**Kick-off: radio-controlled tracked slope mower**

Hire fleets and roadside contractors are asking us for a petrol-engined tracked mower that cuts banks too steep for a person to walk. The operator stands clear with a 2.4 GHz handset, which is bought separately. We plan 300 machines a year at a middle price: cost matters, but a machine that stands idle costs a hirer more.

What it must do:
- Cut 800 mm wide (nominal), at any height from 30 to 130 mm, set from the handset.
- Work up, down and across slopes of 45 degrees, and reach 3 km/h on the level.
- Obey the handset at 150 m. It must stop if the signal fails or if someone presses a stop button on the machine.
- Survive being driven into a tree trunk with a steady push of 2,300 N.
- Keep blade tip speed below the standard's 96.5 m/s.
- Carry at least 9 litres of petrol.

What it must fit:
- The customers' trailers: at most 1,500 mm long, 1,350 mm wide and 700 mm high, and 350 kg without fuel.
- The 608 cc vertical-shaft engine that their workshops already service: 12 kW, 25.4 mm shaft with a 6.35 mm key and a 7/16-20 UNF end thread, and four M10 holes on a 254 mm circle.
- Their 24 V chargers.

It lives outdoors in wet grass, dust, stones and vibration, and gets hosed down. Blades and tracks must be changeable on site with hand tools.

We are a small sheet-metal and welding works with lathes. This volume won't pay for press or moulding tools, and our deburring tumbler takes nothing longer than 300 mm.

**Design reasoning**

**What a 45 degree bank asks**

I size the drive at the mass limit: 350 kg plus about 7 kg of petrol. On 45 degrees the slope pulls with 357 × 9.81 × 0.707 = 2,480 N. A tenth more for rolling resistance makes 2,720 N, or 1,360 N per track. The bank also sets the height of the masses, the pickup in the tank and the need for brakes that hold without power. The other load cases are the 2,300 N push into a trunk and a stone or stump in the cutter.

**Width: cutter between the tracks**

The cutter sits between the tracks, which stand 860 mm apart. Two 180 mm tracks make the machine 1,220 mm wide. Tracks of 250 mm would press less on soft ground but make it 1,360 mm, over the limit. With 780 mm between first and last rollers, ground pressure is about 357 × 9.81 / (2 × 180 × 780) = 0.012 MPa.

**Engine on the deck**

The cutting height must change while the engine drives the cutter. An engine fixed to the frame would need a belt down to a moving deck: over a 400 mm run, even one set level at mid-travel tilts by 7 degrees at each end of the brief's range, and a V-belt would jump off. So the engine stands on the deck and the cutter hangs straight from its crankshaft. The price is a lifted mass of about 87 kg.

The blades sweep a 399 mm radius, so the tip-speed limit allows only about 2,300 rpm. A separate spindle geared down would let the engine run at 3,600 rpm, but it adds bearings, a power belt and height. I set a throttle stop at 2,200 rpm instead. At 32 N m that leaves 32 × 230 = 7.4 kW of the engine's 12.

**Electric tracks**

Hydrostatic drive would need pumps on an engine that moves, with pressure hoses to follow it. Electric drive needs only leads, and its spring-applied brakes close when power fails. A belt from the engine turns a 28 V, 55 A alternator, which charges two 12 V, 45 Ah batteries in series.

The sprocket has eight teeth at 72 mm pitch, a 91.7 mm pitch radius. The climb asks 1,360 × 0.0917 = 125 N m. Each 1,500 W motor gives 4.8 N m at 3,000 rpm; through 30:1 at 92 % that is 132 N m, with 200 at peak. The 5 N m brake holds 150 N m at the output against 114 standing. At peak torque the track pulls 2,180 N, plus its preload, on the gearbox shaft, 80 mm out from its flange; the supplier must confirm that radial load.

**Running gear**

Rollers straddle the track's horns and the idler runs between them. Each wheel turns on two sealed 6204 bearings, and one M10 bolt clamps the whole stack. The idler sits in a fork that slides 20 mm forward for tension and 70 mm back for changing the track. Its clamp bolts stand on spacers, so a spanner reaches them from the side with the track on. They screw into a 12 mm plate welded to the beam's top and both walls, because the beam's 4 mm top alone would bend under the overhung idler.

**Raising 87 kg evenly**

Two 20 mm rods on the deck slide in guides on the rails, so the deck moves straight up. Four bell cranks lift it through short links, and a tie bar joins the two cranks on each side. One actuator with a cross shaft would keep both sides level, but at the cranks' height the shaft would run through the cylinder in front or the alternator behind. So each side has its own actuator.

The worst place is the top, where the crank's effective levers are 119 and 69 mm: half the deck's 853 N asks 427 × 119 / 69 = 740 N of an actuator rated at 3,000 N. Springs on the rods help at the bottom. At 8 mm/s the 79 mm stroke takes 10 seconds.

The guides have 2 mm of play over 88 mm. One side can therefore run 780 × 2 / 88 = 18 mm ahead before the rods bind; the end switches bring the sides level again.

**Cutter and comb**

Rigid blades would pass every stone's blow to the crankshaft. Two hardened 42CrMo4 blades swing on bushes instead. At the limit of 2,300 rpm each pulls 0.55 kg × 0.314 m × 241² = 10 kN, which a spigot in the 12 mm S355 carrier takes rather than the screw. However a blade swings, it stays 10 mm from the skirt.

The rear half of the skirt is closed, in 4 mm S235. The front half is 6 mm S355, with a comb that lets grass in and keeps the rubber flaps and feet out of the blades.

**Frame and bumper**

Rails and front of 50 × 50 × 3 mm tube, closed at the rear by a lower cross tube, surround the engine, and leaning channel legs carry the track beams. The bumper is 40 × 40 × 3 mm tube on two struts 348 mm apart. Pushed in the middle with 2,300 N, the bar sees 2,300 × 348 / 4 / 4,660 = 43 MPa. At the swept-back tip, 375 mm outside the strut, it sees 185 MPa against a yield of 235. Two 400 mm lengths of 130 × 25 mm flat bar lie above and below the struts. One M10 bolt through each strut, in a welded sleeve, holds both: 21 kg of ballast, to keep the front down on a bank.

**Making 300 a year**

Plates are laser cut, folded and welded, with no press tools. Deck plate, skirts, blade carrier, box lid, track beams and ballast bars are too long for the tumbler, so their open edges are dressed with a 0.3 mm break. Deck ribs, belt guard, idler forks, battery strap and box tray are too long as well, but have no such break in the model yet. The comb also has to be brushed by hand while flat, a labour step to plan for. At 2,400 a year the rollers justify a foundry pattern with the waist cast in; the 600 idlers are turned from cast bar. Axles and link pins are free-cutting steel, hubs C45, and sprockets are laser cut from 42CrMo4 plate and hardened.

We buy the engine, tracks, gearmotors, actuators, alternator, bearings, batteries, controllers, radio, switchgear and grille hoods.

**Leads, fuel and stopping**

Batteries and electrics sit in a folded steel box at the rear. Leads leave through four glands, and those to the deck, like the fuel hose, have slack for its full 130 mm. An aerial stands on each side, so the box never screens both.

The stop button opens the feed to all relay coils: the contactor drops, the track brakes close and the ignition is earthed. Releasing it restarts nothing until the handset resets it. In the tank, a weighted pickup on a soft hose follows the petrol to the low end.

**Assembly and service**

The frame is welded and coated, then takes wheels, gearmotors and tank. The deck is built aside with engine, belt and cutter, and raised into its guides from below. Linkage, tracks, box, bumper and ballast follow. In the field, one screw and nut release each blade, and four screws release the box lid.

**Check against the brief**

- Cut width: met, 799 mm swept for a nominal 800.
- Cutting height: met, 20 to 150 mm.
- Slope: the brakes are met, 150 N m against 114. Drive torque isn't shown: 132 N m is 6 % over the 125 asked, on an assumed drag and efficiency, so pull and motor heat must be measured on a climb. Without ballast the machine, 325 kg with petrol, would rear over its last rollers at about 51 degrees with the deck raised, and 325 × 9.81 × 0.707 × tan 51° = 2,780 N of pull would lift the front. I estimate its centre of mass 230 mm up and 284 mm ahead of those rollers. The ballast brings the ratio to (325 × 284 + 21 × 981) / (325 × 230 + 21 × 315) = 1.39, or 54 degrees, and the pull to 346 × 9.81 × 0.707 × 1.39 = 3,340 N. Bumps and hard starts can still use up those 9 degrees. Across the bank it tips at about 66 degrees (520 / 235), nose down at 63 (454 / 235). At peak the tracks give 4,360 N, so the controllers must be set to hold their joint pull to 3,000, above the climb's 2,720. They can't limit the track brakes, which with the gearboxes' friction hold 2 × 150 / 0.92 / 0.0917 = 3,560 N if they close while the machine backs down. That is 220 N more than lifts the front, so a weaker brake or more ballast has to be worked out before release, and proved by a tilt test with such a stop. Grip, turning and engine lubrication at 45 degrees are to be tested.
- Speed: met, 100 rpm × 8 × 72 mm = 3.5 km/h.
- Size: met, 1,361 × 1,220 × 616 mm, over the isolator key and with the deck raised.
- Mass: I aimed at 300 kg, but the pieces add up to an estimated 318, and the ballast makes that 339. That is only 3 % within 350, so it isn't shown until the machine is weighed with a thicker comb and the blade brake, which the model still lacks; these two, with any added ballast or larger batteries, have 11 kg left.
- Petrol: met, 10 litres with room to expand.
- Tip speed: to be tested. A blade swung until its corner points straight out reaches 401.5 mm. At 2,300 rpm that would be 96.7 m/s, just over the limit, so the throttle stop is sealed at 2,200, with 92.5 m/s. That leaves 95 rpm, or 4.3 %, for the governor's overshoot, which must be measured.
- Trunk: met for the bumper bar; struts, welds and front tube are to be tested.
- Engine fit: met, with a 25.4 mm bore, 6.35 mm key, 7/16-20 bolt and four 11 mm holes on a 254 mm circle. 24 V charging: the socket takes 10 A; the buyer must still confirm the chargers' plug and current.
- Signal-loss stop and stop button: not met yet, as the blades run on without a brake. The rest of both stops is to be tested.
- Radio range and field changes of blades and tracks: to be tested.
- Hosing down: to be tested, with a hose and for the controllers' heat. The box's fan grilles are slots that would let water in, so a hood, open below, shields each. It is plastic, since steel would screen the aerial beside it. A jet from the side that just clears the track between its lugs, at 252 mm, and the hood's lip, at 275, climbs 23 mm over 173 and meets the wall at 281, 9 mm under the lowest slot. Spray from below can still reach the hood's mouth; the floor has four drains. The mouth's 54 × 45 = 2,430 mm² is no less than the slots' 2,390. Dust needs a long mowing trial, as the grilles have no filter, and so does vibration.
- Price: not costed.

Besides the track brakes, three weak spots remain. The blades have no brake and run down after the ignition is cut, so their stopping time must be measured. Before release the crankshaft must get a spring-applied brake that closes whenever the ignition is earthed; its torque has to be worked out, and it will cost room and some current. A long 45 degree climb at the mass limit draws about 140 A, 85 more than the alternator gives, so the batteries last half an hour at best. The buyer must say how long such climbs last, and the batteries or alternator be sized to suit. And a single comb tooth that takes the full 2,300 N at its tip reaches 2,300 × 30 / 168 = 410 MPa, over its yield: it will take a set, though I estimate under 2 mm of the 10 mm to the blades. The tracks can push harder than that, so the comb must become 8 mm thick: at 3,000 N that gives 3,000 × 30 / 299 = 301 MPa, under the yield of 355. One tooth must then be tried at the highest pull the controllers allow, with the blades at rest.

design.py (build123d, millimetres) builds the pieces and their assembly, and ends with product, the parts list, where each made piece names the folder of its shop programs. Its other words: bodies: what moves as one, the first standing still; joins: how the copies of a body hold; joints: a tree, each at 0 in the pose drawn; loops: pins that close a linkage; couples: gears, screws, belts and cables; rolls: how it runs on the floor; springs: their two ends; cables: drawn only; order: each copy with the way it comes from, and how far; show: about six seconds of the product at work; along: threaded on before the wire is fixed; yearly: how many are made in a year; spec: the ratings, loads, sizes and flows of such a product; drives: what moves each axis. Part 1 of 4:

FILE: design.py
"""Radio-controlled tracked slope mower, 608 cc, 800 mm cut. x to the right, y from the bumper to the rear, z up."""

import functools
import math

from build123d import *


def polar(radius, angle, about=(0, 0)):
    return about[0] + radius * math.cos(math.radians(angle)), about[1] + radius * math.sin(math.radians(angle))


SIDES = (-1, 1)  # left and right, seen from the bumper
CLEAR = {3: 3.4, 4: 4.5, 5: 5.5, 6: 6.6, 8: 9, 10: 11, 12: 13.5}  # clearance holes
PITCH = {3: 0.5, 4: 0.7, 5: 0.8, 6: 1, 8: 1.25, 10: 1.5, 12: 1.75, 16: 2}  # coarse threads
HEXAGON = {5: (8, 3.5), 6: (10, 4), 8: (13, 5.3), 10: (16, 6.4), 12: (18, 7.5), 16: (24, 10)}  # across flats, head height
NUT_HEIGHT = {5: (4.7, 6.3), 6: (5.2, 7), 8: (6.8, 9.2), 10: (8.4, 11.4), 12: (10.8, 14.4), 16: (14.8, 19.6)}  # plain, with nylon insert
WASHER = {6: (6.4, 12, 1.6), 12: (13, 24, 2.5), 16: (17, 30, 3)}  # bore, outside, thickness
SPLIT_HOLE, SPLIT_D, SPLIT_EYE = 3.2, 2.8, 5.6  # split pins ISO 1234: hole, over both legs, eye
SPLIT_SEAT, SPLIT_KNEE = 0.95, 0.7  # how far inside the hole's mouths the eye's flare and the legs' bend begin
EDGE_BREAK = 0.3  # on the open cut edges of plates that are too long for the tumbler
# Every bolt that has no lock nut goes in with medium threadlocker

# Ring frame
TUBE, TUBE_WALL = 50, 3
RAIL_X, RAIL_Z = 354, 315
FRONT_Y, REAR_Y = -468, 430
CORNER = 100  # cut off each front corner, along both axes
RAIL_IN, RAIL_OUT, RAIL_LOW = RAIL_X - TUBE / 2, RAIL_X + TUBE / 2, RAIL_Z - TUBE / 2
RAIL_LENGTH, CORNER_LENGTH, FRONT_LENGTH = REAR_Y - FRONT_Y - CORNER, CORNER * math.sqrt(2), 2 * (RAIL_X - CORNER)
FRAME_MITRE = 22.5
SPARE_HOLES_Y, SPARE_HOLE = (-342, -296), 7  # open holes
CAP_T = 12  # tapped plug in the rail's rear end
CRUSH_D, CRUSH_CHAMFER = 20, 1.5  # a sleeve is welded in and dressed flush wherever a bolt passes through a tube
LEG_W, LEG_T, LEG_LEAN, LEG_TOP_Z, LEG_FOOT_Z = 58, 4, 17, 338, 62
LEG_CREST = polar(2 * LEG_T, LEG_LEAN, (RAIL_OUT, LEG_TOP_Z))  # x, z of the web's upper outer edge
LEGS_Y = (-320, REAR_Y - LEG_W / 2)
CROSS_H, CROSS_LENGTH = 40, 750  # rear cross tube under the rails
CROSS_Y, CROSS_Z = LEGS_Y[1], RAIL_LOW - CROSS_H / 2

# Bumper
BUMPER, BUMPER_WALL = 40, 3
BUMPER_Y, BUMPER_LENGTH = -665, 928
ELBOW, BUMPER_END, ELBOW_TURN, BUMPER_CAP_T = 55, 40, 22.5, 2
STRUT_X = 174
FLANGE_L, FLANGE_H, FLANGE_T, FLANGE_BOLTS = 110, 46, 8, 84
STRUT_Y = FRONT_Y - TUBE / 2 - FLANGE_T
STRUT_LENGTH = STRUT_Y - BUMPER_Y - BUMPER / 2
BUMPER_BOLTS_X = [s * STRUT_X + k * FLANGE_BOLTS / 2 for s in SIDES for k in SIDES]
VENT = 5
BALLAST_L, BALLAST_W, BALLAST_T = 400, 130, 25  # two bars, bolted through the struts between them
BALLAST_Y = STRUT_Y - STRUT_LENGTH / 2

# Tracks, 180 x 72 x 37. Heights in the track's section are measured outward from its inner face.
TRACK_X, TRACK_W, TRACK_PITCH, TRACK_LINKS = 520, 180, 72, 37
TRACK_CORD, TRACK_CARCASS, TRACK_T, TRACK_TOP = 8, 20, 34, 266
TREAD_LUG = [(20, -23), (35, -23), (37, -9), (56, 0), (84, -2), (84, 17), (55, 21), (41, 9), (34, 23), (21, 23)]
HORN_X, HORN_H = 20.5, 21
POCKET_W, POCKET_L, POCKET_DEPTH = 22, 42, 16  # between the steel cores
SPROCKET_TEETH, SPROCKET_T, TOOTH_H, TOOTH_BASE, TOOTH_TIP = 8, 12, 13, 34, 15
SPROCKET_ROOT = SPROCKET_TEETH * TRACK_PITCH / math.tau - TRACK_CORD
SPROCKET_Y, SPROCKET_Z = 526, TRACK_TOP - TRACK_T - SPROCKET_ROOT
ROLLER_D, ROLLER_W, ROLLER_WAIST, ROLLER_GAP, ROLLER_DISH, ROLLER_DISH_D = 100, 116, 52, 60, 4, 86
ROLLERS_Y, ROLLER_Z = [-372 + 260 * k for k in range(4)], TRACK_T + ROLLER_D / 2  # with the deck raised it tips over the last pair at 54 degrees
IDLER_D, IDLER_RIM, IDLER_HUB_D, IDLER_HUB_W = 108, 24, 60, 36
IDLER_Y, IDLER_Z = -552, TRACK_TOP - TRACK_T - IDLER_D / 2
BEARING_BORE, BEARING_D, BEARING_W, AXLE_PLAY, SEAT_FIT = 20, 47, 14, 0.015, 0.02  # 6204-2RS, g6 on the standing axle and N7 in the turning wheel
WHEEL_BORE, RELIEF_D, RELIEF, SEAT_ROOM = 28, 40, 2, 0.1  # the relief keeps the shoulder off the inner ring; the room lets both inner rings seat on the collar
SPACER_D, SPACER_BORE, SPACER_L, SPACER_CHAMFER = 25, 20.25, 11.7, 0.6
COLLAR_D, AXLE_BORE, AXLE_SHORT = 25, 10.5, 1  # the axle ends inside its spacers, so its bolt clamps spacers, inner rings and collar
WHEEL_PLAY = 0.3  # at each side, to slide a wheel into its channel; the bolt draws the walls in
BEAM_T, BEAM_TOP, BEAM_LOW, BEAM_FRONT, BEAM_REAR = 4, 144, 54, -392, 475
ROLLER_SPAN, IDLER_SPAN = (hub + 2 * (SPACER_L + WHEEL_PLAY) for hub in (ROLLER_W - 2 * ROLLER_DISH, IDLER_HUB_W))  # between the walls
BEAM_W = ROLLER_SPAN + 2 * BEAM_T
BEAM_IN = TRACK_X - BEAM_W / 2
FORK_T, FORK_H, FORK_FRONT, FORK_REAR = 5, 52, -455, -255  # track tensioner
FORK_TAKE_UP, FORK_RETURN = 20, 70  # slid right back, it gives 130 of slack to lift the horns over the wheels
FORK_LOW, FORK_SHOULDER, FORK_SPACER_L, FORK_SPACER_BORE = 36, (-440, -400), 35, 13  # the bolts' heads stand above the flanges and under the horns, where a spanner reaches them from the side
FORK_BOLTS_Y = (-360, -305)
HEEL_T, HEEL_SET_IN, LUG_T, NUT_PLATE_T, PUSH_Z, PUSH_GAP, PUSH_L = 8, 4, 12, 12, 170, FORK_RETURN + 6, 130
NUT_PLATE_W, NUT_TONGUE_W, NUT_PLATE_Y = ROLLER_SPAN - 1, 44, (-380, -336, -250)  # its front, shoulder and rear

# Track drives
MOTOR_PLATE_T, GEAR_PILOT, GEAR_PCD = 10, 70, 104
GEAR_X = BEAM_IN - MOTOR_PLATE_T  # the gearbox's flange face
GEAR_L, MOTOR_L, BRAKE_L, MOTOR_W = 140, 165, 50, 110
OUTPUT_D, OUTPUT_SHOULDER, OUTPUT_L = 30, 25, 85
DRIVE_KEY, DRIVE_KEYWAY = (8, 7, 50), 18.3  # DIN 6885 A; the keyway's floor from the axis
HUB_D, HUB_SPIGOT, HUB_FLANGE_D, HUB_FLANGE_T, HUB_PCD = 48, 46, 89, 12, 70
HUB_FACE = TRACK_X - SPROCKET_T / 2 - GEAR_X - OUTPUT_SHOULDER
HUB_L = HUB_FACE + SPROCKET_T + 1
END_WASHER_D, END_WASHER_T, END_WASHER_HOLE = 44, 5, 12.5
MOTOR_RPM, GEAR_RATIO = 3000, 30
BOLT_RING = [45 + 90 * k for k in range(4)]

# Deck, at a cut of 90 mm; the cut runs from 20 to 150
CUT_Z, CUT_RANGE = 90, (20, 150)
LIFT_RANGE = [z - CUT_Z for z in CUT_RANGE]
ENGINE_Y = -45
DECK_Z, DECK_T, DECK_R = 180, 4, 418
DECK_LOW = DECK_Z - DECK_T
SKIRT_R, SKIRT_T, SKIRT_LOW, SKIRT_SEAM = 412, 4, 86, 0.1  # the seam's gap in degrees
COMB_T, RIM_H = 6, 60  # the skirt's front half, whose teeth meet stumps and stones
FLAP_T, FLAP_H, FLAP_TOP, FLAP_CORNER, FLAP_BOLT_DROP = 4, 94, 4, 22, 17
FLAP_ANGLE, FLAP_GAP = 20, 0.15  # degrees of the rim
FLAP_PLACES = [k * FLAP_ANGLE - 90 for k in (-1, 0, 1)]
FLAP_HOLES = [k * FLAP_ANGLE / 3 for k in (-1, 0, 1)]
GAP_PLACES, GAP_TOP, GAP_MOUTH = [k * FLAP_ANGLE + a for k in (-1, 0, 1) for a in FLAP_HOLES], 20, 34  # grass enters between teeth, which keep flaps and feet from the blades
SEAT_W, SEAT_T, SHAFT_HOLE, ENGINE_PCD = 224, 6, 64, 254
ENGINE_Z = DECK_Z + SEAT_T
ENGINE_BOLTS = [polar(ENGINE_PCD / 2, a) for a in BOLT_RING]

# Lift linkage
PIVOTS_Y, CRANK_X, CRANK_T = (-225, 215), 390, 8
CRANK_UP, CRANK_LEAN, CRANK_ARM, CRANK_DROOP = 86, 17, 135, 14
CRANK_HUB_R, CRANK_EYE_R, SHAFT_PLAY = 22, 14, 0.08
CRANK_TOP, CRANK_TAIL = polar(CRANK_UP, 90 + CRANK_LEAN), polar(CRANK_ARM, -CRANK_DROOP)
PIVOT_D, SLEEVE_D, SLEEVE_L, PIVOT_BUSH = 16, 25, 60, (16, 18, 12, 24, 1)  # bush: bore, outside, length, flange, its thickness
PIVOT_WASHER_X, CRANK_PIN_PROUD, CRANK_PIN_END = RAIL_X - SLEEVE_L / 2 - 0.5, 5, 6  # the washer leaves end play; the end reaches so far past the split pin
CRANK_PIN_X = PIVOT_WASHER_X - WASHER[16][2] - SPLIT_D / 2 - CRANK_PIN_END
CRANK_PIN_L = CRANK_X + CRANK_T / 2 + CRANK_PIN_PROUD - CRANK_PIN_X
LINK_PIN, LINK_HOLE, PIN_GRIP, PIN_END, PIN_HEAD, PIN_HEAD_T = 11.9, 12.2, 24, 5, 18, 4  # the grip leaves the drop links end play, to follow the deck in its guides
LINK_L, LINK_LEAN, LINK_W, LINK_T = 80, 26, 30, 8  # drop links
LINK_FOOT = polar(LINK_L, -90 - LINK_LEAN, CRANK_TAIL)
RIB_H = 18
TIE, TIE_WALL, TIE_MOUTH, TIE_Z = 25, 2, 38, RAIL_Z + CRANK_TOP[1]
TIE_LENGTH = PIVOTS_Y[1] - PIVOTS_Y[0] - 2 * TIE_MOUTH
TIE_Y = sum(PIVOTS_Y) / 2 + CRANK_TOP[0]
CHEEK_T, CHEEK_TAIL, TIE_LUG_T, TIE_LUG_RISE = 6, 25, 4, 42
ROD_PIN, CASE_PIN = (-18, TIE_Z + TIE_LUG_RISE), (326, 456)  # y, z of the actuator's pins
ACTUATOR_L = math.dist(ROD_PIN, CASE_PIN)
ACTUATOR_PIN, ACTUATOR_EYE, ACTUATOR_ROD, ACTUATOR_BARREL, ACTUATOR_NOSE = 10.2, 28, 24.8, 38, 244
ACTUATOR_CASE, ACTUATOR_COLLAR, ACTUATOR_TIP = 88, 24, 14
POST_T, POST_FOOT_Y, POST_LAP, POST_HOLE = 8, (376, 426), 45, 10.5

# Deck guides. Each rod has 2 of play in its bushes: one side may run 18 ahead of the other, and the rods need not be quite parallel
GUIDE_X, GUIDE_Y, GUIDE_TOP, GUIDE_H, GUIDE_W, GUIDE_T, GUIDE_REACH, GUIDE_BOLTS = 300, -25, 341, 85, 110, 4, 67, 76
GUIDE_TUBE_D, GUIDE_BUSH = 32, (22, 25, 20, 32, 1.5)
ROD_D, ROD_SHOULDER, ROD_THREAD, ROD_RELIEF = 20, 530, 26, 3.15
FOOT_W, FOOT_L, FOOT_T, FOOT_BOLTS = 56, 196, 8, 154
FOOT_BOLTS_AT = [(s * GUIDE_X, GUIDE_Y + k * FOOT_BOLTS / 2) for s in SIDES for k in SIDES]
SPRING_D, SPRING_WIRE, SPRING_COILS, SPRING_FREE = 30, 2.5, 20, 258  # shot-peened; 10 to 134 N and 51 to 676 MPa over the whole lift
SPRING_Z = GUIDE_TOP + GUIDE_BUSH[4]
SPRING_FITTED = ROD_SHOULDER - SPRING_Z

# Cutter and alternator drive
CRANKSHAFT_D, CRANKSHAFT_L, CRANKSHAFT_SHOULDER, CRANK_KEY, CRANK_KEY_L, CRANK_KEYWAY = 25.4, 80, 18, 6.35, 54, 15.8
CRANK_KEY_Z = -(CRANKSHAFT_L + CRANKSHAFT_SHOULDER) / 2
CENTRE_BOLT_D, CENTRE_BOLT_L = 11.11, 38  # 7/16-20 UNF
BELT_W, BELT_H, BELT_PITCH_H, BELT_ANGLE = 13, 8, 3.3, 34  # section A, as it lies in ISO 4183 grooves of up to 118 datum diameter
PULLEY_D, PULLEY_W, GROOVE_DEPTH, ALTERNATOR_PULLEY_D = 112, 22, 12, 71
BELT_Z = ENGINE_Z - CRANKSHAFT_SHOULDER - PULLEY_W / 2
BELT_CENTRES, ALTERNATOR_D, ALTERNATOR_H, ALTERNATOR_EARS, ALTERNATOR_EAR_T = 225, 120, 138, 160, 14
BELT_SLACKEN, BELT_TAKE_UP = 19, 25  # the alternator slides so far forward and back; right back, it is 31 from the tank
ALTERNATOR_Y = ENGINE_Y + BELT_CENTRES
GUARD_W, GUARD_H, GUARD_T, GUARD_FLANGE, GUARD_Y = 220, 35, 2, 26, (-240, 256)
GUARD_BOLTS = [(s * 86, y + k * GUARD_FLANGE / 2) for s in SIDES for k, y in zip(SIDES, GUARD_Y)]
BLADE_T, BLADE_W, BLADE_PIVOT, BLADE_PLAY, BLADE_EDGE, BLADE_BEVEL, BLADE_LAND = 5, 64, 230, 1, 110, 25, 0.5
BLADE_L, WING_END = 168, 156  # no corner lies over 171 from the pivot: however a blade swings, it clears the skirt by 10
WING_L, WING_W, WING_ANGLE, WING_R = 75, 32, 25, 13
CARRIER_W, CARRIER_EYE, CARRIER_T, CARRIER_Z = 96, 80, 12, CUT_Z + BLADE_T + BLADE_PLAY
BLADE_BUSH_D, BLADE_BUSH_FLANGE, BLADE_BUSH_T, BLADE_SINK = 30, 44, 5, 26.9  # sunk for ISO 10642 M12
BLADE_SPIGOT, BLADE_SPIGOT_L, BLADE_BORE, BLADE_SCREW_L = 24, 10, 12.5, 45  # the spigot takes the blade's pull: 10 kN at 2300 rpm, 24 kN at 3600
CUTTER_HUB_Z = CARRIER_Z - 0.5
CUTTER_HUB_L, CUTTER_HUB_FACE = BELT_Z - PULLEY_W / 2 - CUTTER_HUB_Z, CARRIER_T + 0.5
SERVO_AT, SERVO_BRACKET_T, SERVO_Z, SERVO_HOLES, SERVO_FOOT = (-232, 245), 3, 62, 32, 24
SOLENOID_AT, SMALL_EARS, EAR_T = (-185, 150), 66, 2
DECK_SCREWS = [*[(SERVO_AT[0] + k * SERVO_HOLES / 2, SERVO_AT[1] + SERVO_FOOT) for k in SIDES], *[(SOLENOID_AT[0] + k * SMALL_EARS / 2, SOLENOID_AT[1]) for k in SIDES]]

# Engine, from the crankshaft's axis on the mounting face
CASE_TOP, SHROUD_TOP, SCREEN_SEAT, SCREEN_TOP, SCREEN_R = 178, 290, 298, 323, 93
BORE_X, BORE_Z, HEAD_Y = 37, 112, -244
DIPSTICK, DIPSTICK_L, STARTER_MOTOR_AT = Plane((70, 60, 60), z_dir=(85, 68, 186)), 208, (-128, -18)
CLEANER_X, CLEANER_TOP, CLEANER_LOW, KNOB_AT, KNOB_WELL = 128, 250, 172, (158, -214), 14
SCREEN_LUGS = [polar(SCREEN_R + 7, a) for a in BOLT_RING]
MUFFLER_AT, CARBURETTOR_AT = (-135, -192, 92), (146, -232)
PUMP_AT, PUMP_TAIL, FUEL_INLET = (121, -15, 80), 46, (CARBURETTOR_AT[0], CARBURETTOR_AT[1] + 42, 135)  # the ends of the hose tails
WIRE, WIRE_BEND = 3.5, 8
CAGE_X, CAGE_Y, CAGE_TOP, CAGE_LOW = -193, -292, 157, 36
HOOPS_Y, RIBS_X, BANDS_Z = [-105 - 55 * k for k in range(4)], [-178 + 28 * k for k in range(3)], [45 + 32 * k for k in range(4)]
HOOP_LEGS, RIB_LEGS, BAND_LEGS = (98, CAGE_TOP - CAGE_LOW), (220, CAGE_TOP + WIRE - CAGE_LOW), (104, 197)
CAGE_TAB_T, CAGE_SCREWS_Y, CAGE_SCREW_Z = 2, (-132, -188), 92

# Fuel tank, 10 litres and room to expand
TANK_L, TANK_T, TANK_FRONT, TANK_REAR, TANK_TOP, TANK_RIDGE, TANK_SHOULDER = 560, 1.5, 296, 422, 470, 358, 426
SHELF_T, TANK_FOOT_T, SHELF_X, SHELF_FRONT = 5, 3, (230, 308), 278
TANK_LOW = RAIL_LOW + SHELF_T + TANK_FOOT_T
TANK_BOLTS_X, TANK_BOLTS_Y = 295, (305, 355)
NECK_Y, NECK_D, NECK_BORE, NECK_H, NECK_THREAD = 327, 42, 34, 28, 14
OUTLET_AT, OUTLET_D, OUTLET_H = (0, NECK_Y), 20, 12  # under the filler
TAP_TAIL, TAP_DROP, PICKUP_D, PICKUP_L, PICKUP_AT = 28, 17, 18, 24, (-255, 360)  # the weighted pickup slides on its hose to whichever end is low

# Electrical box
BOX_W, BOX_T, BOX_REAR, BOX_LOW, BOX_TOP, BOX_RIDGE, BOX_EAVES = 752, 2, 640, 214, 418, 518, 348
BOX_FLOOR, LID_LIP, LID_SCREWS_X = BOX_LOW + BOX_T, 24, 335
LID_SCREWS = [(REAR_Y - BOX_T, BOX_TOP - 15, -1), (BOX_REAR + BOX_T, BOX_EAVES - 16, 1)]  # y, z, the way the head faces
LID_SLOPE = math.degrees(math.atan2(BOX_TOP - BOX_EAVES, BOX_REAR + BOX_T - BOX_RIDGE))
STOP_X, STOP_DOWN, STOP_DEPTH, STOP_GUARD_H, STOP_GUARD_T = -232, 88, 47, 34, 2  # the stop button, so far down the lid's slope
BOX_BOLTS_Z = (RAIL_Z, CROSS_Z)
DOUBLER_W, DOUBLER_H, DOUBLER_T = 40, 76, 4
LEDGE_W, LEDGE_H, FOAM_T, FOAM_GAP = 6, 8, 5, 3.5  # foam is drawn free, and squeezed by 30 %
FRONT_GLANDS, FLOOR_GLANDS = [(s * 345, 374) for s in SIDES], [(s * 238, 612) for s in SIDES]
BATTERY, BATTERY_Y, BATTERY_X, BATTERY_PLAY = (223, 120, 175), 494, 113.5, 0.8
STARTER_BATTERY, STARTER_AT = (98, 151, 95), (-300.5, 520)
STOP_L, STOP_H, STOP_T = 60, 20, 3
BATTERY_STOPS = [*[(STARTER_AT[0], STARTER_AT[1] + k * ((STARTER_BATTERY[1] + STOP_T) / 2 + BATTERY_PLAY), 0) for k in SIDES], (0, BATTERY_Y, 90), *[(s * BATTERY_X, BATTERY_Y + (BATTERY[1] + STOP_T) / 2 + BATTERY_PLAY, 0) for s in SIDES]]  # x, y, angle
BATTERY_POSTS, STARTER_POSTS = [(k * 90, -42) for k in SIDES], [(k * 26, -56) for k in SIDES]
TERMINAL_WELL, TERMINAL_D, TERMINAL_H, TERMINAL_FUSE_H = 12, 12, 8, 24
STRAP_W, STRAP_FOOT, STRAP_EDGE, PAD_L = 26, 22, 7, 80
STRAPS = {"main": (0, BATTERY_Y, 2 * BATTERY_X + BATTERY[0] + 2 * BATTERY_PLAY, BATTERY[2] + FOAM_GAP, 4), "starter": (STARTER_AT[0], 540, STARTER_BATTERY[0] + 2 * BATTERY_PLAY, STARTER_BATTERY[2] + FOAM_GAP, 2)}  # x, y, inside width, height, thickness
PADS = [*[(s * (BATTERY_X + 55), BATTERY_Y, BATTERY[2]) for s in SIDES], (*STRAPS["starter"][:2], STARTER_BATTERY[2])]
STRAP_SCREWS = [(x + s * (w / 2 + STRAP_FOOT - STRAP_EDGE), y) for x, y, w, _, _ in STRAPS.values() for s in SIDES]
CONTROLLER, CONTROLLER_X, CONTROLLER_Y, CONTROLLER_EARS = (150, 56, 84), 122, 606, 168
CONTROLLER_STUDS, STUD_H = (-56, -28, 0, 28, 56), 8
CONTACTOR, CONTACTOR_AT, SOLENOID, RECEIVER, TWO_STUDS = (46, 46, 56), (305, 604), (42, 42, 52), (48, 32, 18), [(-13, 0), (13, 0)]
BOARD_W, BOARD_L, BOARD_T, BOARD_AT, STANDOFF, STANDOFF_D = 104, 120, 1.6, (316, 510), 20, 4.2
BOARD_HOLES = [(i * (BOARD_W / 2 - 5), j * (BOARD_L / 2 - 5)) for i in SIDES for j in SIDES]
FAN_AT, FAN_W, FAN_T, FAN_HOLES, GRILLE_SLOT, GRILLE_PITCH = (540, 325), 80, 25, 71.5, 3.5, 6.5
HOOD_R, HOOD_MOUTH, HOOD_LIP, HOOD_DEPTH, HOOD_T, HOOD_FLANGE = 44, 58, 50, 47, 2, 90  # the lip hangs so far under the fan's axis
DRAINS, DRAIN_D = [(s * 365, y) for s in SIDES for y in (444, 626)], 6  # on any slope one of them is lowest
ISOLATOR_AT, BREAKER_AT, SOCKET_AT, RECEIVER_AT = (0, 280), (350, 270), (-300, 295), (250, 305)  # x, z on the rear wall
ISOLATOR_D, ISOLATOR_DEPTH, ISOLATOR_STUD = 48, 42, 18
AERIAL_AT, AERIAL_OUT, AERIAL_H, AERIAL_D = (480, 300), 31, 60, 8  # one on each side, a quarter wave off the wall and above the track, so the box never screens both
SMA_D, SMA_PITCH, SMA_L, SMA_HOLE, SMA_FLATS, SMA_NUT_T = 6.35, 0.706, 10, 6.8, 8, 2  # SMA bulkhead, 1/4-36; the hole leaves room for the coat
POST_FUSES = (-38, -60, -82)  # main lead, alternator and charging socket, along x from the plus post
WALL_SCREWS = [(x + k * SMALL_EARS / 2, z) for x, z in (ISOLATOR_AT, RECEIVER_AT) for k in SIDES]
PANEL_HOLE, PANEL_NUT_T, CLINCH_HOLE = 22.3, 8, 6.4
FLOOR_SCREWS = [*STRAP_SCREWS, *[(s * CONTROLLER_X + k * CONTROLLER_EARS / 2, CONTROLLER_Y) for s in SIDES for k in SIDES], *[(CONTACTOR_AT[0] + k * SMALL_EARS / 2, CONTACTOR_AT[1]) for k in SIDES]]

# Cable glands M25, as sold
GLAND_D = 25  # entry thread, major diameter
GLAND_TL = 10  # length of the entry thread, from the hexagon
GLAND_RING = 1  # sealing ring under the hexagon, squeezed
GLAND_S = 30  # spanner size of body and dome nut
GLAND_H = 30  # height above the panel, tightened
GLAND_HEX = 7.2  # top of the body's hexagon above the panel
GLAND_NECK = 25.8  # neck inside the dome nut
GLAND_SEAL = 21.6  # outside of the seal
GLAND_CMAX = 17  # thickest cable
GLAND_NS = 32  # spanner size of the locknut
GLAND_NT = 6  # thickness of the locknut
GLAND_PANEL = 2  # panel between sealing ring and locknut, as drawn
GLAND_LEAD, GLAND_LANE = 6, 3.6  # the insert's four holes, and how far they lie off the axis each way

UP = (Align.CENTER, Align.CENTER, Align.MIN)
DOWN = (Align.CENTER, Align.CENTER, Align.MAX)


# Sketches that many pieces share


def outline(plane, points):
    """A closed outline; a third number in a point rounds that corner."""
    with BuildSketch(plane) as face:
        with BuildLine():
            Polyline(*[p[:2] for p in points], close=True)
        make_face()
        for p in points:
            if len(p) == 3:
                fillet(face.vertices().sort_by_distance((p[0], p[1], 0))[0], p[2])
    return face.sketch


def both_sides(half):
    """The points of one half, and their mirror image in the second axis."""
    return [*half, *[(-p[0], *p[1:]) for p in reversed(half)]]


def folded(plane, points, t, radius):
    """The section of a folded sheet whose metal lies to the left of the points."""
    ways = [(Vector(*b) - Vector(*a)).normalized() for a, b in zip(points, points[1:])]
    near, far = [], []
    for p, a, b in zip(points, [ways[0], *ways], [*ways, ways[-1]]):
        q = Vector(*p) + Vector(-a.Y - b.Y, a.X + b.X) * (t / (1 + a.dot(b)))
        turn = a.cross(b).Z
        near.append((*p, radius + t * (turn > 0)) if abs(turn) > 1e-6 else p)
        far.append((q.X, q.Y, radius + t * (turn < 0)) if abs(turn) > 1e-6 else (q.X, q.Y))
    return outline(plane, near + far[::-1])


def facing(at, way, x_dir=None):
    return Location(Plane(at, x_dir=x_dir, z_dir=way))


def side_view(x):
    """Sketch plane across x, with y to the right and z up."""
    return Plane.YZ.offset(x)


def rim_edges(faces):
    """The edges round these faces, without those of their holes."""
    return ShapeList(edge for face in faces for edge in face.outer_wire().edges())


# Frame and bumper


def make_tube(w, h, wall, length, start=0, end=0):
    """Hollow section along x, mitred so that the side toward +y is the short one."""
    with BuildPart() as tube:
        with BuildSketch(side_view(-w)):
            RectangleRounded(w, h, 2 * wall)
            RectangleRounded(w - 2 * wall, h - 2 * wall, wall, mode=Mode.SUBTRACT)
        extrude(amount=length + 2 * w)
        split(bisect_by=Plane((0, 0, 0), z_dir=(*polar(1, -start), 0)))
        split(bisect_by=Plane((length, 0, 0), z_dir=(*polar(-1, end), 0)))
    return tube.part


def make_side_rail():
    """Runs forward from the rear end; turned over, it serves the other side."""
    with BuildPart() as rail:
        add(make_tube(TUBE, TUBE, TUBE_WALL, RAIL_LENGTH, end=FRAME_MITRE))
        with Locations(*[(REAR_Y - y, 0) for y in SPARE_HOLES_Y]):
            Hole(SPARE_HOLE / 2)
        with Locations(Plane.XZ):
            with Locations(*[(REAR_Y - y, 0) for y in PIVOTS_Y]):
                Hole(SLEEVE_D / 2)
            with Locations(*[(REAR_Y - GUIDE_Y + k * GUIDE_BOLTS / 2, 0) for k in SIDES]):
                Hole(CRUSH_D / 2)
    return rail.part


def make_corner_tube():
    return make_tube(TUBE, TUBE, TUBE_WALL, CORNER_LENGTH, FRAME_MITRE, FRAME_MITRE)


def make_front_tube():
    with BuildPart() as tube:
        add(make_tube(TUBE, TUBE, TUBE_WALL, FRONT_LENGTH, FRAME_MITRE, FRAME_MITRE))
        with Locations(Plane.XZ), Locations(*[(FRONT_LENGTH / 2 + x, 0) for x in BUMPER_BOLTS_X]):
            Hole(CRUSH_D / 2)
    return tube.part


def make_cross_tube():
    with BuildPart() as tube:
        add(make_tube(TUBE, CROSS_H, TUBE_WALL, CROSS_LENGTH))
        with Locations(Plane.XZ), Locations(*[(CROSS_LENGTH / 2 + s * RAIL_X, 0) for s in SIDES]):
            Hole(CRUSH_D / 2)
    return tube.part


def make_tube_sleeve(length):
    with BuildPart() as sleeve:
        Cylinder(CRUSH_D / 2 - 0.1, length, align=UP)
        chamfer(sleeve.edges().filter_by(GeomType.CIRCLE), CRUSH_CHAMFER)  # for the weld
        Hole(CLEAR[10] / 2)
    return sleeve.part


def make_crush_sleeve():
    return make_tube_sleeve(TUBE)


def make_strut_sleeve():
    return make_tube_sleeve(BUMPER)


def make_rail_cap():
    with BuildPart() as cap:
        with BuildSketch():
            RectangleRounded(TUBE - 2 * TUBE_WALL, TUBE - 2 * TUBE_WALL, TUBE_WALL + 1)
        extrude(amount=CAP_T)
        Hole(10 / 2)  # M10, for the box
    return cap.part


def bush_tube_profile(outside, bore, length):
    return [(bore / 2 + 0.5, 0), (outside / 2 - 0.4, 0), (outside / 2, 0.4), (outside / 2, length - 0.4), (outside / 2 - 0.4, length), (bore / 2 + 0.5, length), (bore / 2, length - 0.5), (bore / 2, 0.5)]


def make_pivot_sleeve():
    with BuildPart() as sleeve:
        revolve(outline(Plane.XZ, bush_tube_profile(SLEEVE_D - 0.2, PIVOT_BUSH[1], SLEEVE_L)), Axis.Z)
    return sleeve.part


def make_leg():
    """A leaning channel from the rail down to the track beam, drawn on the right side."""
    bend, top = 2 * LEG_T, LEG_CREST
    length = (BEAM_IN - top[0]) / math.sin(math.radians(LEG_LEAN))
    foot = polar(length, LEG_LEAN - 90, top)
    down = polar(1, LEG_LEAN - 90)
    with BuildPart() as leg:
        section = Plane((top[0], 0, top[1]), x_dir=(0, 1, 0), z_dir=(down[0], 0, down[1]))
        extrude(folded(section, [(-LEG_W / 2, -90), (-LEG_W / 2, 0), (LEG_W / 2, 0), (LEG_W / 2, -90)][::-1], LEG_T, LEG_T), amount=2 * length)
        flank = [polar(5, LEG_LEAN, top), (RAIL_OUT, LEG_TOP_Z), (RAIL_OUT, RAIL_LOW), (RAIL_X - 9, RAIL_LOW), (RAIL_X - 13, CROSS_Z - 6, 12), (BEAM_IN - 24, LEG_FOOT_Z, 8), (BEAM_IN, LEG_FOOT_Z), (BEAM_IN, LEG_FOOT_Z + 34), polar(-bend, LEG_LEAN, foot), polar(5, LEG_LEAN, foot)]
        extrude(outline(Plane.XZ, flank), amount=LEG_W, both=True, mode=Mode.INTERSECT)
        with Locations(Plane.XZ), Locations((RAIL_X, CROSS_Z)):
            Hole(CLEAR[10] / 2)  # the box's lower bolt; unused in the front legs
    return leg.part


BEAM_WALL_LINE = [(BEAM_FRONT, BEAM_TOP + 5), (BEAM_FRONT, BEAM_TOP - 2 * BEAM_T), (BEAM_FRONT - 16, BEAM_LOW, 26), (ROLLERS_Y[-1] + 40, BEAM_LOW, 60), (BEAM_REAR, BEAM_LOW + 24, 8), (BEAM_REAR, BEAM_TOP + 5)]


def make_track_beam_blank():
    """An inverted channel over the rollers."""
    half = BEAM_W / 2
    with BuildPart() as beam:
        extrude(folded(Plane.XZ, [(half, BEAM_LOW - 5), (half, BEAM_TOP), (-half, BEAM_TOP), (-half, BEAM_LOW - 5)], BEAM_T, BEAM_T), amount=BEAM_REAR + 5, both=True)
        extrude(outline(Plane.YZ, BEAM_WALL_LINE), amount=BEAM_W, both=True, mode=Mode.INTERSECT)
        with Locations(Plane.YZ), Locations(*[(y, ROLLER_Z) for y in ROLLERS_Y]):
            Hole(CLEAR[10] / 2)
        with BuildSketch(Plane.XY.offset(BEAM_TOP)):
            with Locations((0, BEAM_REAR)):
                RectangleRounded(48, 120, 10)  # for the sprocket
            with Locations(*[(0, y) for y in FORK_BOLTS_Y]):
                Circle(CLEAR[12] / 2)
        extrude(amount=-BEAM_T, mode=Mode.SUBTRACT)
    return beam.part


def make_track_beam():
    with BuildPart() as flanks:
        extrude(outline(Plane.YZ, BEAM_WALL_LINE), amount=BEAM_W / 2, both=True)
        chamfer(rim_edges(flanks.faces().filter_by(Axis.X)), EDGE_BREAK)
    with BuildPart() as beam:
        add(make_track_beam_blank())
        add(flanks.part, mode=Mode.INTERSECT)
    return beam.part


def make_motor_plate():
    """About the sprocket's axis."""
    front, reach = REAR_Y - SPROCKET_Y, GEAR_PCD / 2 + 16
    with BuildPart() as plate:
        extrude(outline(Plane.YZ, [(front, LEG_FOOT_Z - SPROCKET_Z), (reach, 4 - reach, 50), (reach, reach, 50), (-reach / 2, reach, 40), (front, BEAM_TOP - SPROCKET_Z)]), amount=MOTOR_PLATE_T / 2, both=True)
        with Locations(Plane.YZ):
            Hole(GEAR_PILOT / 2 + 0.2)
            with PolarLocations(GEAR_PCD / 2, 4, 45):
                Hole(CLEAR[10] / 2)
    return plate.part


def make_nut_plate():
    """Bridges the beam under the fork and is welded to its top and both walls, which take the idler's load. Its tongue, toward +y, lies between the first roller's flanges."""
    front, shoulder, rear = (sum(FORK_BOLTS_Y) / 2 - y for y in NUT_PLATE_Y)
    with BuildPart() as plate:
        extrude(outline(Plane.XY, both_sides([(NUT_PLATE_W / 2, rear), (NUT_PLATE_W / 2, shoulder), (NUT_TONGUE_W / 2, shoulder, 6), (NUT_TONGUE_W / 2, front, 5)])), amount=NUT_PLATE_T)
        sides = plate.edges().group_by(Axis.Z)[0].sort_by(Axis.X)
        chamfer([sides[0], sides[-1]], BEAM_T)  # clears the beam's bends
        with GridLocations(0, FORK_BOLTS_Y[1] - FORK_BOLTS_Y[0], 1, 2):
            Hole(12 / 2)  # M12
    return plate.part


def make_tension_lug():
    with BuildPart() as lug:
        extrude(outline(Plane.XY, both_sides([(28, 0), (20, PUSH_Z - BEAM_TOP + 20, 10)])), amount=LUG_T)
        with Locations((0, PUSH_Z - BEAM_TOP)):
            Hole(12 / 2)  # M12
    return lug.part


def make_right_post():
    """Carries the actuator's rear pin; its foot is lapped on the rear leg's web."""
    inner, (front, rear), (y, z) = CRANK_X - POST_T / 2, POST_FOOT_Y, CASE_PIN
    knee = (inner, LEG_CREST[1] + (LEG_CREST[0] - inner) / math.tan(math.radians(LEG_LEAN)))
    low = knee[1] - POST_LAP - 5
    with BuildPart() as post:
        extrude(folded(Plane.XZ.offset(-rear - 5), [(inner, z + 30), knee, polar(POST_LAP, LEG_LEAN - 90, knee)], POST_T, POST_T + 2), amount=rear - y + 45)
        extrude(outline(Plane.YZ, [(front, low), (rear, low), (rear, knee[1] + 28, 20), (y + 10, z + 15, 14), (y - 29, z + 15, 15), (front, knee[1] + 22, 20)]), amount=TRACK_X, mode=Mode.INTERSECT)
        with Locations(side_view(CRANK_X)), Locations(CASE_PIN):
            Hole(POST_HOLE / 2)
    return post.part


def make_left_post():
    with BuildPart() as post:
        mirror(make_right_post(), Plane.YZ)
    return post.part


def make_tank_plate(t):
    """The outline that shelf and foot share, drawn for the right side."""
    with BuildPart() as plate:
        with BuildSketch(), Locations((SHELF_X[0], SHELF_FRONT)):
            RectangleRounded(SHELF_X[1] - SHELF_X[0], TANK_REAR - 8 - SHELF_FRONT, 8, align=(Align.MIN, Align.MIN))
        extrude(amount=t / 2, both=True)
        with Locations(*[(TANK_BOLTS_X, y) for y in TANK_BOLTS_Y]):
            Hole(CLEAR[8] / 2)
    return plate.part


def make_tank_shelf():
    return make_tank_plate(SHELF_T)


def make_bumper_bar():
    with BuildPart() as bar:
        add(make_tube(BUMPER, BUMPER, BUMPER_WALL, BUMPER_LENGTH, ELBOW_TURN / 2, ELBOW_TURN / 2))
        with Locations(*[facing((BUMPER_LENGTH / 2 + s * STRUT_X, BUMPER / 2, 0), (0, 1, 0)) for s in SIDES]):
            Hole(VENT / 2, BUMPER / 2)  # the bar breathes through the struts while it is welded
    return bar.part


def make_bumper_elbow():
    return make_tube(BUMPER, BUMPER, BUMPER_WALL, ELBOW, ELBOW_TURN / 2, ELBOW_TURN / 2)


def make_bumper_end():
    return make_tube(BUMPER, BUMPER, BUMPER_WALL, BUMPER_END, ELBOW_TURN / 2)


def make_bumper_cap():
    with BuildPart() as cap:
        with BuildSketch():
            RectangleRounded(BUMPER - 1, BUMPER - 1, 2 * BUMPER_WALL)
        extrude(amount=BUMPER_CAP_T)
    return cap.part


def make_strut():
    with BuildPart() as strut:
        add(make_tube(BUMPER, BUMPER, BUMPER_WALL, STRUT_LENGTH))
        with Locations((STRUT_LENGTH / 2, 0)):
            Hole(CRUSH_D / 2)  # for the ballast's bolt
    return strut.part


def make_strut_flange():
    with BuildPart() as flange:
        with BuildSketch():
            RectangleRounded(FLANGE_L, FLANGE_H, 8)
        extrude(amount=FLANGE_T)
        Hole(10 / 2)  # vent
        with GridLocations(FLANGE_BOLTS, 0, 2, 1):
            Hole(CLEAR[10] / 2)
    return flange.part


def make_ballast_bar():
    """Sawn from flat bar."""
    with BuildPart() as bar:
        Box(BALLAST_L, BALLAST_W, BALLAST_T, align=UP)
        chamfer(bar.edges(), EDGE_BREAK)
        with GridLocations(2 * STRUT_X, 0, 2, 1):
            Hole(CLEAR[10] / 2)
    return bar.part


# Running gear. Turned pieces are half sections of (radius, z).


def bearing_seat(face):
    """From the mouth of a wheel's bearing seat inward to its bore."""
    floor, seat = face - BEARING_W - SEAT_ROOM, (BEARING_D - SEAT_FIT) / 2
    return [(seat + 0.6, face), (seat, face - 1), (seat, floor), (RELIEF_D / 2, floor), (RELIEF_D / 2, floor - RELIEF), (WHEEL_BORE / 2, floor - RELIEF)]


def about_middle(half):
    return [*half, *[(p[0], -p[1], *p[2:]) for p in reversed(half)]]


ROLLER_WAIST_LINE = [(ROLLER_WAIST / 2, ROLLER_GAP / 2 - 3, 4), (ROLLER_D / 2, ROLLER_GAP / 2)]  # left as cast
ROLLER_FACE_LINE = [(ROLLER_D / 2, ROLLER_W / 2 - 1.5), (ROLLER_D / 2 - 1.5, ROLLER_W / 2), (ROLLER_DISH_D / 2 + 2, ROLLER_W / 2), (ROLLER_DISH_D / 2, ROLLER_W / 2 - ROLLER_DISH)]
IDLER_FACE_LINE = [(IDLER_D / 2, IDLER_RIM / 2 - 2), (IDLER_D / 2 - 2, IDLER_RIM / 2), (IDLER_HUB_D / 2 + 3, IDLER_RIM / 2), (IDLER_HUB_D / 2, IDLER_RIM / 2 + 3), (IDLER_HUB_D / 2, IDLER_HUB_W / 2 - 1), (IDLER_HUB_D / 2 - 1, IDLER_HUB_W / 2)]


def make_roller():
    """A double wheel that straddles the track's horns."""
    with BuildPart() as roller:
        revolve(outline(Plane.XZ, about_middle(ROLLER_WAIST_LINE + ROLLER_FACE_LINE + bearing_seat(ROLLER_W / 2 - ROLLER_DISH))), Axis.Z)
    return roller.part


def make_idler():
    """A single wheel that runs between the horns."""
    with BuildPart() as idler:
        revolve(outline(Plane.XZ, about_middle(IDLER_FACE_LINE + bearing_seat(IDLER_HUB_W / 2))), Axis.Z)
    return idler.part


def axle_line(span):
    """From one end over its journal to the collar, which the bearings' inner rings lie against."""
    shoulder, journal = span / 2 - WHEEL_PLAY - SPACER_L - BEARING_W, (BEARING_BORE - AXLE_PLAY) / 2
    end = span / 2 - WHEEL_PLAY - AXLE_SHORT
    return [(journal - 0.8, end), (journal, end - 0.8), (journal, shoulder), (COLLAR_D / 2, shoulder)]


def make_axle(span):
    line = axle_line(span)
    with BuildPart() as axle:
        revolve(outline(Plane.XZ, about_middle([*line[::-1], (AXLE_BORE / 2, line[0][1])])), Axis.Z)
    return axle.part


def make_roller_axle():
    return make_axle(ROLLER_SPAN)


def make_idler_axle():
    return make_axle(IDLER_SPAN)


def make_spacer(length, bore):
    with BuildPart() as spacer:
        Cylinder(SPACER_D / 2, length, align=UP)
        chamfer(spacer.edges().filter_by(GeomType.CIRCLE).sort_by(Axis.Z)[0], SPACER_CHAMFER)  # leads in between the walls
        Hole(bore / 2)
    return spacer.part


def make_wheel_spacer():
    """From the end that lies against the wall."""
    return make_spacer(SPACER_L, SPACER_BORE)


def make_fork_spacer():
    return make_spacer(FORK_SPACER_L, FORK_SPACER_BORE)


def make_idler_fork():
    """A channel that slides on the beam's top, whose flanges reach forward to the idler."""
    half, bend, axle = IDLER_SPAN / 2 + FORK_T, 2 * FORK_T + 1, IDLER_Z - BEAM_TOP
    nose = IDLER_Y - (FORK_H - axle)
    with BuildPart() as fork:
        extrude(folded(Plane.XZ, [(-half, FORK_H + 5), (-half, 0), (half, 0), (half, FORK_H + 5)], FORK_T, FORK_T + 1), amount=5 - nose)
        flank = [(FORK_REAR, -5), (FORK_REAR, FORK_LOW, 8), (FORK_SHOULDER[1], FORK_LOW, 20), (FORK_SHOULDER[0], FORK_H, 20), (nose, FORK_H, 16), (nose, 2 * axle - FORK_H, 16), (FORK_FRONT - 6, 2 * axle - FORK_H), (FORK_FRONT, bend), (FORK_FRONT, -5)]
        extrude(outline(Plane.YZ, flank), amount=2 * half, both=True, mode=Mode.INTERSECT)
        with Locations(Plane.YZ), Locations((IDLER_Y, axle)):
            Hole(CLEAR[10] / 2)
        with BuildSketch(), Locations((0, (sum(FORK_BOLTS_Y) + FORK_TAKE_UP - FORK_RETURN) / 2)):
            SlotCenterToCenter(FORK_BOLTS_Y[1] - FORK_BOLTS_Y[0] + FORK_TAKE_UP + FORK_RETURN, CLEAR[12], rotation=90)
        extrude(amount=FORK_T, mode=Mode.SUBTRACT)
    return fork.part


def make_fork_heel():
    half = IDLER_SPAN / 2 - 0.2
    with BuildPart() as heel:
        extrude(outline(Plane.XY, both_sides([(half, 0, FORK_T + 2), (half, FORK_LOW - FORK_T, 2)])), amount=HEEL_T)
    return heel.part


def make_sprocket():
    shoulder = math.sqrt(SPROCKET_ROOT**2 - (TOOTH_BASE / 2) ** 2)
    tooth = outline(Plane.XY, about_middle([(shoulder - 10, TOOTH_BASE / 2), (shoulder, TOOTH_BASE / 2), (SPROCKET_ROOT + TOOTH_H, TOOTH_TIP / 2, 5)]))
    with BuildPart() as sprocket:
        with BuildSketch():
            Circle(SPROCKET_ROOT)
            with PolarLocations(0, SPROCKET_TEETH):
                add(tooth)
            Circle(HUB_SPIGOT / 2 + 0.15, mode=Mode.SUBTRACT)
            with PolarLocations(HUB_PCD / 2, 4, 45):
                Circle(CLEAR[10] / 2, mode=Mode.SUBTRACT)
            with PolarLocations(SPROCKET_ROOT - 25, 4):
                Circle(11, mode=Mode.SUBTRACT)  # mud falls through here
        extrude(amount=SPROCKET_T)
    return sprocket.part


def hub_profile(bore, first, flange, last, face, length):
    """A flanged hub: diameter first up to the flange, which starts at face, and last beyond it."""
    top = face + HUB_FLANGE_T
    return [(bore / 2 + 0.5, 0), (first / 2 - 1, 0), (first / 2, 1), (first / 2, face), (flange / 2 - 0.5, face), (flange / 2, face + 0.5), (flange / 2, top - 0.5), (flange / 2 - 0.5, top),
            (last / 2, top), (last / 2, length - 1), (last / 2 - 1, length), (bore / 2 + 0.5, length), (bore / 2, length - 0.5), (bore / 2, 0.5)]


SPROCKET_HUB_LINE = hub_profile(OUTPUT_D, HUB_D, HUB_FLANGE_D, HUB_SPIGOT, HUB_FACE - HUB_FLANGE_T, HUB_L)
CUTTER_HUB_LINE = hub_profile(CRANKSHAFT_D, HUB_SPIGOT, HUB_FLANGE_D, HUB_SPIGOT, CUTTER_HUB_FACE, CUTTER_HUB_L)


def make_hub(profile, key, keyway):
    with BuildPart() as hub:
        revolve(outline(Plane.XZ, profile), Axis.Z)
        Box(keyway, key, 200, align=(Align.MIN, Align.CENTER, Align.CENTER), mode=Mode.SUBTRACT)
        with PolarLocations(HUB_PCD / 2, 4, 45):
            Hole(10 / 2)  # M10
    return hub.part


def make_sprocket_hub():
    return make_hub(SPROCKET_HUB_LINE, DRIVE_KEY[0], DRIVE_KEYWAY)


def make_end_washer():
    """Hardened, as it bridges the bores of the sprocket hubs and the cutter hub; it also lies under the blade nuts."""
    with BuildPart() as washer:
        Cylinder(END_WASHER_D / 2, END_WASHER_T, align=UP)
        Hole(END_WASHER_HOLE / 2)
    return washer.part


# Lift


def make_bell_crank():
    """About its pivot, as it stands in the machine."""
    with BuildPart() as crank:
        with BuildSketch(Plane.YZ):
            for tip, angle in ((CRANK_UP, 90 + CRANK_LEAN), (CRANK_ARM, -CRANK_DROOP)):
                with Locations(Rot(0, 0, angle)):
                    add(tapered_arm(tip, CRANK_HUB_R, CRANK_EYE_R))
            with Locations(polar(CRANK_HUB_R, (90 + CRANK_LEAN - CRANK_DROOP) / 2)):
                add(outline(Plane.XY, [polar(30, 90 + CRANK_LEAN), (-12, -12), polar(62, -CRANK_DROOP - 4)]))  # web between the arms
            Circle(PIVOT_D / 2 + 0.1, mode=Mode.SUBTRACT)
            with Locations(CRANK_TOP, CRANK_TAIL):
                Circle(LINK_HOLE / 2, mode=Mode.SUBTRACT)
        extrude(amount=CRANK_T / 2, both=True)
    return crank.part


def tapered_arm(length, root, eye):
    """Two circles and their common tangents, along x."""
    angle = math.degrees(math.acos((root - eye) / length))
    with BuildSketch() as arm:
        with BuildLine():
            ThreePointArc(polar(root, angle), (-root, 0), polar(root, -angle))
            Line(polar(root, -angle), polar(eye, -angle, (length, 0)))
            ThreePointArc(polar(eye, -angle, (length, 0)), (length + eye, 0), polar(eye, angle, (length, 0)))
            Line(polar(eye, angle, (length, 0)), polar(root, angle))
        make_face()
    return arm.sketch


def make_crank_pin():
    """From its inner end; the outer end is welded into the crank."""
    with BuildPart() as pin:
        Cylinder((PIVOT_D - SHAFT_PLAY) / 2, CRANK_PIN_L, align=UP)
        chamfer(pin.edges().filter_by(GeomType.CIRCLE), 1)
        with Locations(Plane.XZ), Locations((0, CRANK_PIN_END)):
            Hole(SPLIT_HOLE / 2)
    return pin.part


def make_tie_bar():
    return make_tube(TIE, TIE, TIE_WALL, TIE_LENGTH)


def make_tie_cheek():
    """About its pin; the tail lies inside the tie bar."""
    tail = TIE / 2 - 2 * TIE_WALL - 0.2
    with BuildPart() as cheek:
        extrude(outline(Plane.XY, about_middle([(TIE_MOUTH + CHEEK_TAIL, tail, 2), (TIE_MOUTH, tail), (TIE_MOUTH, TIE / 2), (-TIE / 2 - 1, TIE / 2, 12)])), amount=CHEEK_T / 2, both=True)
        Hole(LINK_HOLE / 2)
    return cheek.part


def make_tie_lug():
    """About the actuator's front pin."""
    low = -TIE_LUG_RISE - TIE / 2 + 6
    with BuildPart() as lug:
        extrude(outline(Plane.YZ, both_sides([(34, low, 3), (34, low + 20, 10), (12, 15, 12)])), amount=TIE_LUG_T / 2, both=True)
        with Locations(Plane.YZ):
            Hole(ACTUATOR_PIN / 2)
    return lug.part


def make_drop_link():
    with BuildPart() as link:
        with BuildSketch():
            SlotCenterToCenter(LINK_L, LINK_W)
            with GridLocations(LINK_L, 0, 2, 1):
                Circle(LINK_HOLE / 2, mode=Mode.SUBTRACT)
        extrude(amount=LINK_T / 2, both=True)
    return link.part


PIN_CROSS = PIN_GRIP + SPLIT_D / 2
PIN_L = PIN_CROSS + PIN_END
PIN_LINE = [(LINK_PIN / 2 - 1, PIN_L), (LINK_PIN / 2, PIN_L - 1), (LINK_PIN / 2, 0), (PIN_HEAD / 2, 0), (PIN_HEAD / 2, 1 - PIN_HEAD_T), (PIN_HEAD / 2 - 1, -PIN_HEAD_T)]


def make_link_pin():
    """From under its head; it serves the tie bars and the drop links."""
    with BuildPart() as pin:
        revolve(outline(Plane.XZ, [(0, PIN_L), *PIN_LINE, (0, -PIN_HEAD_T)]), Axis.Z)
        with Locations(Plane.XZ), Locations((0, PIN_CROSS)):
            Hole(SPLIT_HOLE / 2)
    return pin.part

def make_guide_bracket():
    """About the rod's axis at the top face, with the rail toward +x."""
    back = RAIL_IN - GUIDE_X
    tip = back - GUIDE_REACH
    with BuildPart() as bracket:
        extrude(folded(Plane.XZ, [(tip - 5, -GUIDE_H), (back, -GUIDE_H), (back, 0), (tip - 5, 0)], GUIDE_T, GUIDE_T), amount=GUIDE_W / 2, both=True)
        plan = [(back + 5, GUIDE_W / 2), (back - 3 * GUIDE_T, GUIDE_W / 2), (tip + 22, GUIDE_W / 4, 10), (tip, GUIDE_W / 4, 6)]
        extrude(outline(Plane.XY, about_middle(plan)), amount=-GUIDE_H, mode=Mode.INTERSECT)
        Hole(GUIDE_BUSH[1] / 2 + 0.2)
        with Locations(side_view(back)), Locations(*[(k * GUIDE_BOLTS / 2, RAIL_Z - GUIDE_TOP) for k in SIDES]):
            Hole(CLEAR[10] / 2, GUIDE_T)
    return bracket.part


def make_guide_tube():
    with BuildPart() as tube:
        revolve(outline(Plane.XZ, bush_tube_profile(GUIDE_TUBE_D, GUIDE_BUSH[1], GUIDE_H - 2 * GUIDE_T)), Axis.Z)
    return tube.part


ROD_L = ROD_SHOULDER - DECK_Z - 2  # its foot stands 2 short in the plate, for a plug weld below; a 5 mm fillet runs round it above
ROD_LINE = [(6.5, ROD_L + ROD_THREAD), (8, ROD_L + ROD_THREAD - 1.5), (8, ROD_L), (ROD_D / 2 - 0.5, ROD_L), (ROD_D / 2, ROD_L - 0.5), (ROD_D / 2, 1), (ROD_D / 2 - 1, 0)]


def make_guide_rod():
    with BuildPart() as rod:
        revolve(outline(Plane.XZ, [(0, ROD_L + ROD_THREAD), *ROD_LINE, (0, 0)]), Axis.Z)  # M16 at the top
        with BuildSketch(Plane.XZ), Locations((6.5, ROD_L)):
            Rectangle(ROD_D, ROD_RELIEF, align=(Align.MIN, Align.MIN))
        revolve(axis=Axis.Z, mode=Mode.SUBTRACT)
    return rod.part


def make_rod_foot():
    with BuildPart() as foot:
        with BuildSketch():
            RectangleRounded(FOOT_W, FOOT_L, 8)
        extrude(amount=FOOT_T)
        Hole(ROD_D / 2 + 0.1)
        with GridLocations(0, FOOT_BOLTS, 1, 2):
            Hole(CLEAR[10] / 2)
    return foot.part


def make_deck_spring():
    with BuildPart() as spring:
        Cylinder(SPRING_D / 2, SPRING_FITTED, align=UP)
        Hole(SPRING_D / 2 - SPRING_WIRE)
    return spring.part


# Deck and cutter


def make_deck_plate_blank():
    """About the crankshaft, with its underside at z = 0."""
    ear = PIVOTS_Y[1] + LINK_FOOT[0] + 28 - ENGINE_Y
    with BuildPart() as plate:
        with BuildSketch():
            Circle(DECK_R)
            add(outline(Plane.XY, both_sides([(DECK_R, 0), (DECK_R, ear, 12), (CRANK_X - 16, ear, 8), (CRANK_X - 20, ear - 46, 10), (290, DECK_R - 14, 40)])))
            Circle(SHAFT_HOLE / 2, mode=Mode.SUBTRACT)
            with Locations(*ENGINE_BOLTS, *[(x, y - ENGINE_Y) for x, y in FOOT_BOLTS_AT]):
                Circle(CLEAR[10] / 2, mode=Mode.SUBTRACT)
            with Locations((0, BELT_CENTRES)):
                Circle(ALTERNATOR_PULLEY_D / 2 + 4.5, mode=Mode.SUBTRACT)  # passes the pulley, and stays covered by the alternator
            with Locations((0, BELT_CENTRES + (BELT_TAKE_UP - BELT_SLACKEN) / 2)), GridLocations(ALTERNATOR_EARS, 0, 2, 1):
                SlotCenterToCenter(BELT_SLACKEN + BELT_TAKE_UP + 3, CLEAR[10], rotation=90, mode=Mode.SUBTRACT)  # longer by the bolts' square necks
            with Locations(*[(x, y - ENGINE_Y) for x, y in GUARD_BOLTS + DECK_SCREWS]):
                Circle(CLEAR[6] / 2, mode=Mode.SUBTRACT)
        extrude(amount=DECK_T)
    return plate.part


def make_deck_plate():
    with BuildPart() as plate:
        add(make_deck_plate_blank())
        chamfer(rim_edges(plate.faces().filter_by(Axis.Z)), EDGE_BREAK)
    return plate.part


def ring_sector(plane, radius, t, angle):
    """A rolled sheet's section, angle to each side of +x."""
    with BuildSketch(plane) as sector:
        with BuildLine():
            for r in (radius, radius + t):
                ThreePointArc(polar(r, -angle), (r, 0), polar(r, angle))
            for a in (-angle, angle):
                Line(polar(radius, a), polar(radius + t, a))
        make_face()
    return sector.sketch


def radial(radius, angle, z):
    return facing((*polar(radius, angle), z), (*polar(1, angle), 0))


SKIRT_H = DECK_LOW - SKIRT_LOW
GAP_LINE = both_sides([(GAP_MOUTH / 2, -SKIRT_H - 1), (GAP_TOP / 2, -RIM_H, 8)])


def make_skirt_blank(t):
    """Half the ring about +x, hanging from z = 0"""
    with BuildPart() as skirt:
        extrude(ring_sector(Plane.XY, SKIRT_R, t, 90 - SKIRT_SEAM), amount=-SKIRT_H)
    return skirt.part


def make_rear_skirt():
    with BuildPart() as skirt:
        add(make_skirt_blank(SKIRT_T))
        chamfer(skirt.edges().group_by(Axis.Z)[0], EDGE_BREAK)
    return skirt.part


def make_deck_skirt():
    """The front half, with a comb behind the flaps."""
    with BuildPart() as skirt:
        add(make_skirt_blank(COMB_T))
        for a in GAP_PLACES:
            extrude(outline(Plane((*polar(SKIRT_R, a), 0), x_dir=(*polar(1, a + 90), 0), z_dir=(*polar(1, a), 0)), GAP_LINE), amount=2 * COMB_T, both=True, mode=Mode.SUBTRACT)
        chamfer(rim_edges(skirt.faces().sort_by(SortBy.AREA)[-2:]).filter_by(lambda edge: edge.bounding_box().max.Z < -1), EDGE_BREAK)
        with Locations(*[radial(SKIRT_R, a, -FLAP_BOLT_DROP) for a in GAP_PLACES]):
            Cylinder(CLEAR[6] / 2, 4 * COMB_T, mode=Mode.SUBTRACT)
    return skirt.part


def make_flap():
    """As it lies on the skirt, about the deck's axis."""
    inside = SKIRT_R + COMB_T
    with BuildPart() as flap:
        extrude(ring_sector(Plane.XY.offset(-FLAP_TOP), inside, FLAP_T, FLAP_ANGLE / 2 - FLAP_GAP), amount=-FLAP_H)
        for s in SIDES:
            with BuildSketch(Plane((*polar(inside, s * (FLAP_ANGLE / 2 - FLAP_GAP)), -FLAP_TOP - FLAP_H), x_dir=(*polar(1, s * (FLAP_ANGLE / 2 - 2) + 90), 0), z_dir=(*polar(1, s * (FLAP_ANGLE / 2 - 2)), 0))):
                Rectangle(2 * FLAP_CORNER, 2 * FLAP_CORNER)
                with Locations((-s * FLAP_CORNER, FLAP_CORNER)):
                    Circle(FLAP_CORNER - 0.01, mode=Mode.SUBTRACT)
            extrude(amount=3 * FLAP_T, both=True, mode=Mode.SUBTRACT)
        with Locations(*[radial(inside, a, -FLAP_BOLT_DROP) for a in FLAP_HOLES]):
            Cylinder(CLEAR[6] / 2, 4 * FLAP_T, mode=Mode.SUBTRACT)
    return flap.part


def make_engine_seat():
    with BuildPart() as seat:
        with BuildSketch():
            RectangleRounded(SEAT_W, SEAT_W, 20)
        extrude(amount=SEAT_T)
        Hole(SHAFT_HOLE / 2)
        with Locations(*ENGINE_BOLTS):
            Hole(CLEAR[10] / 2)
    return seat.part
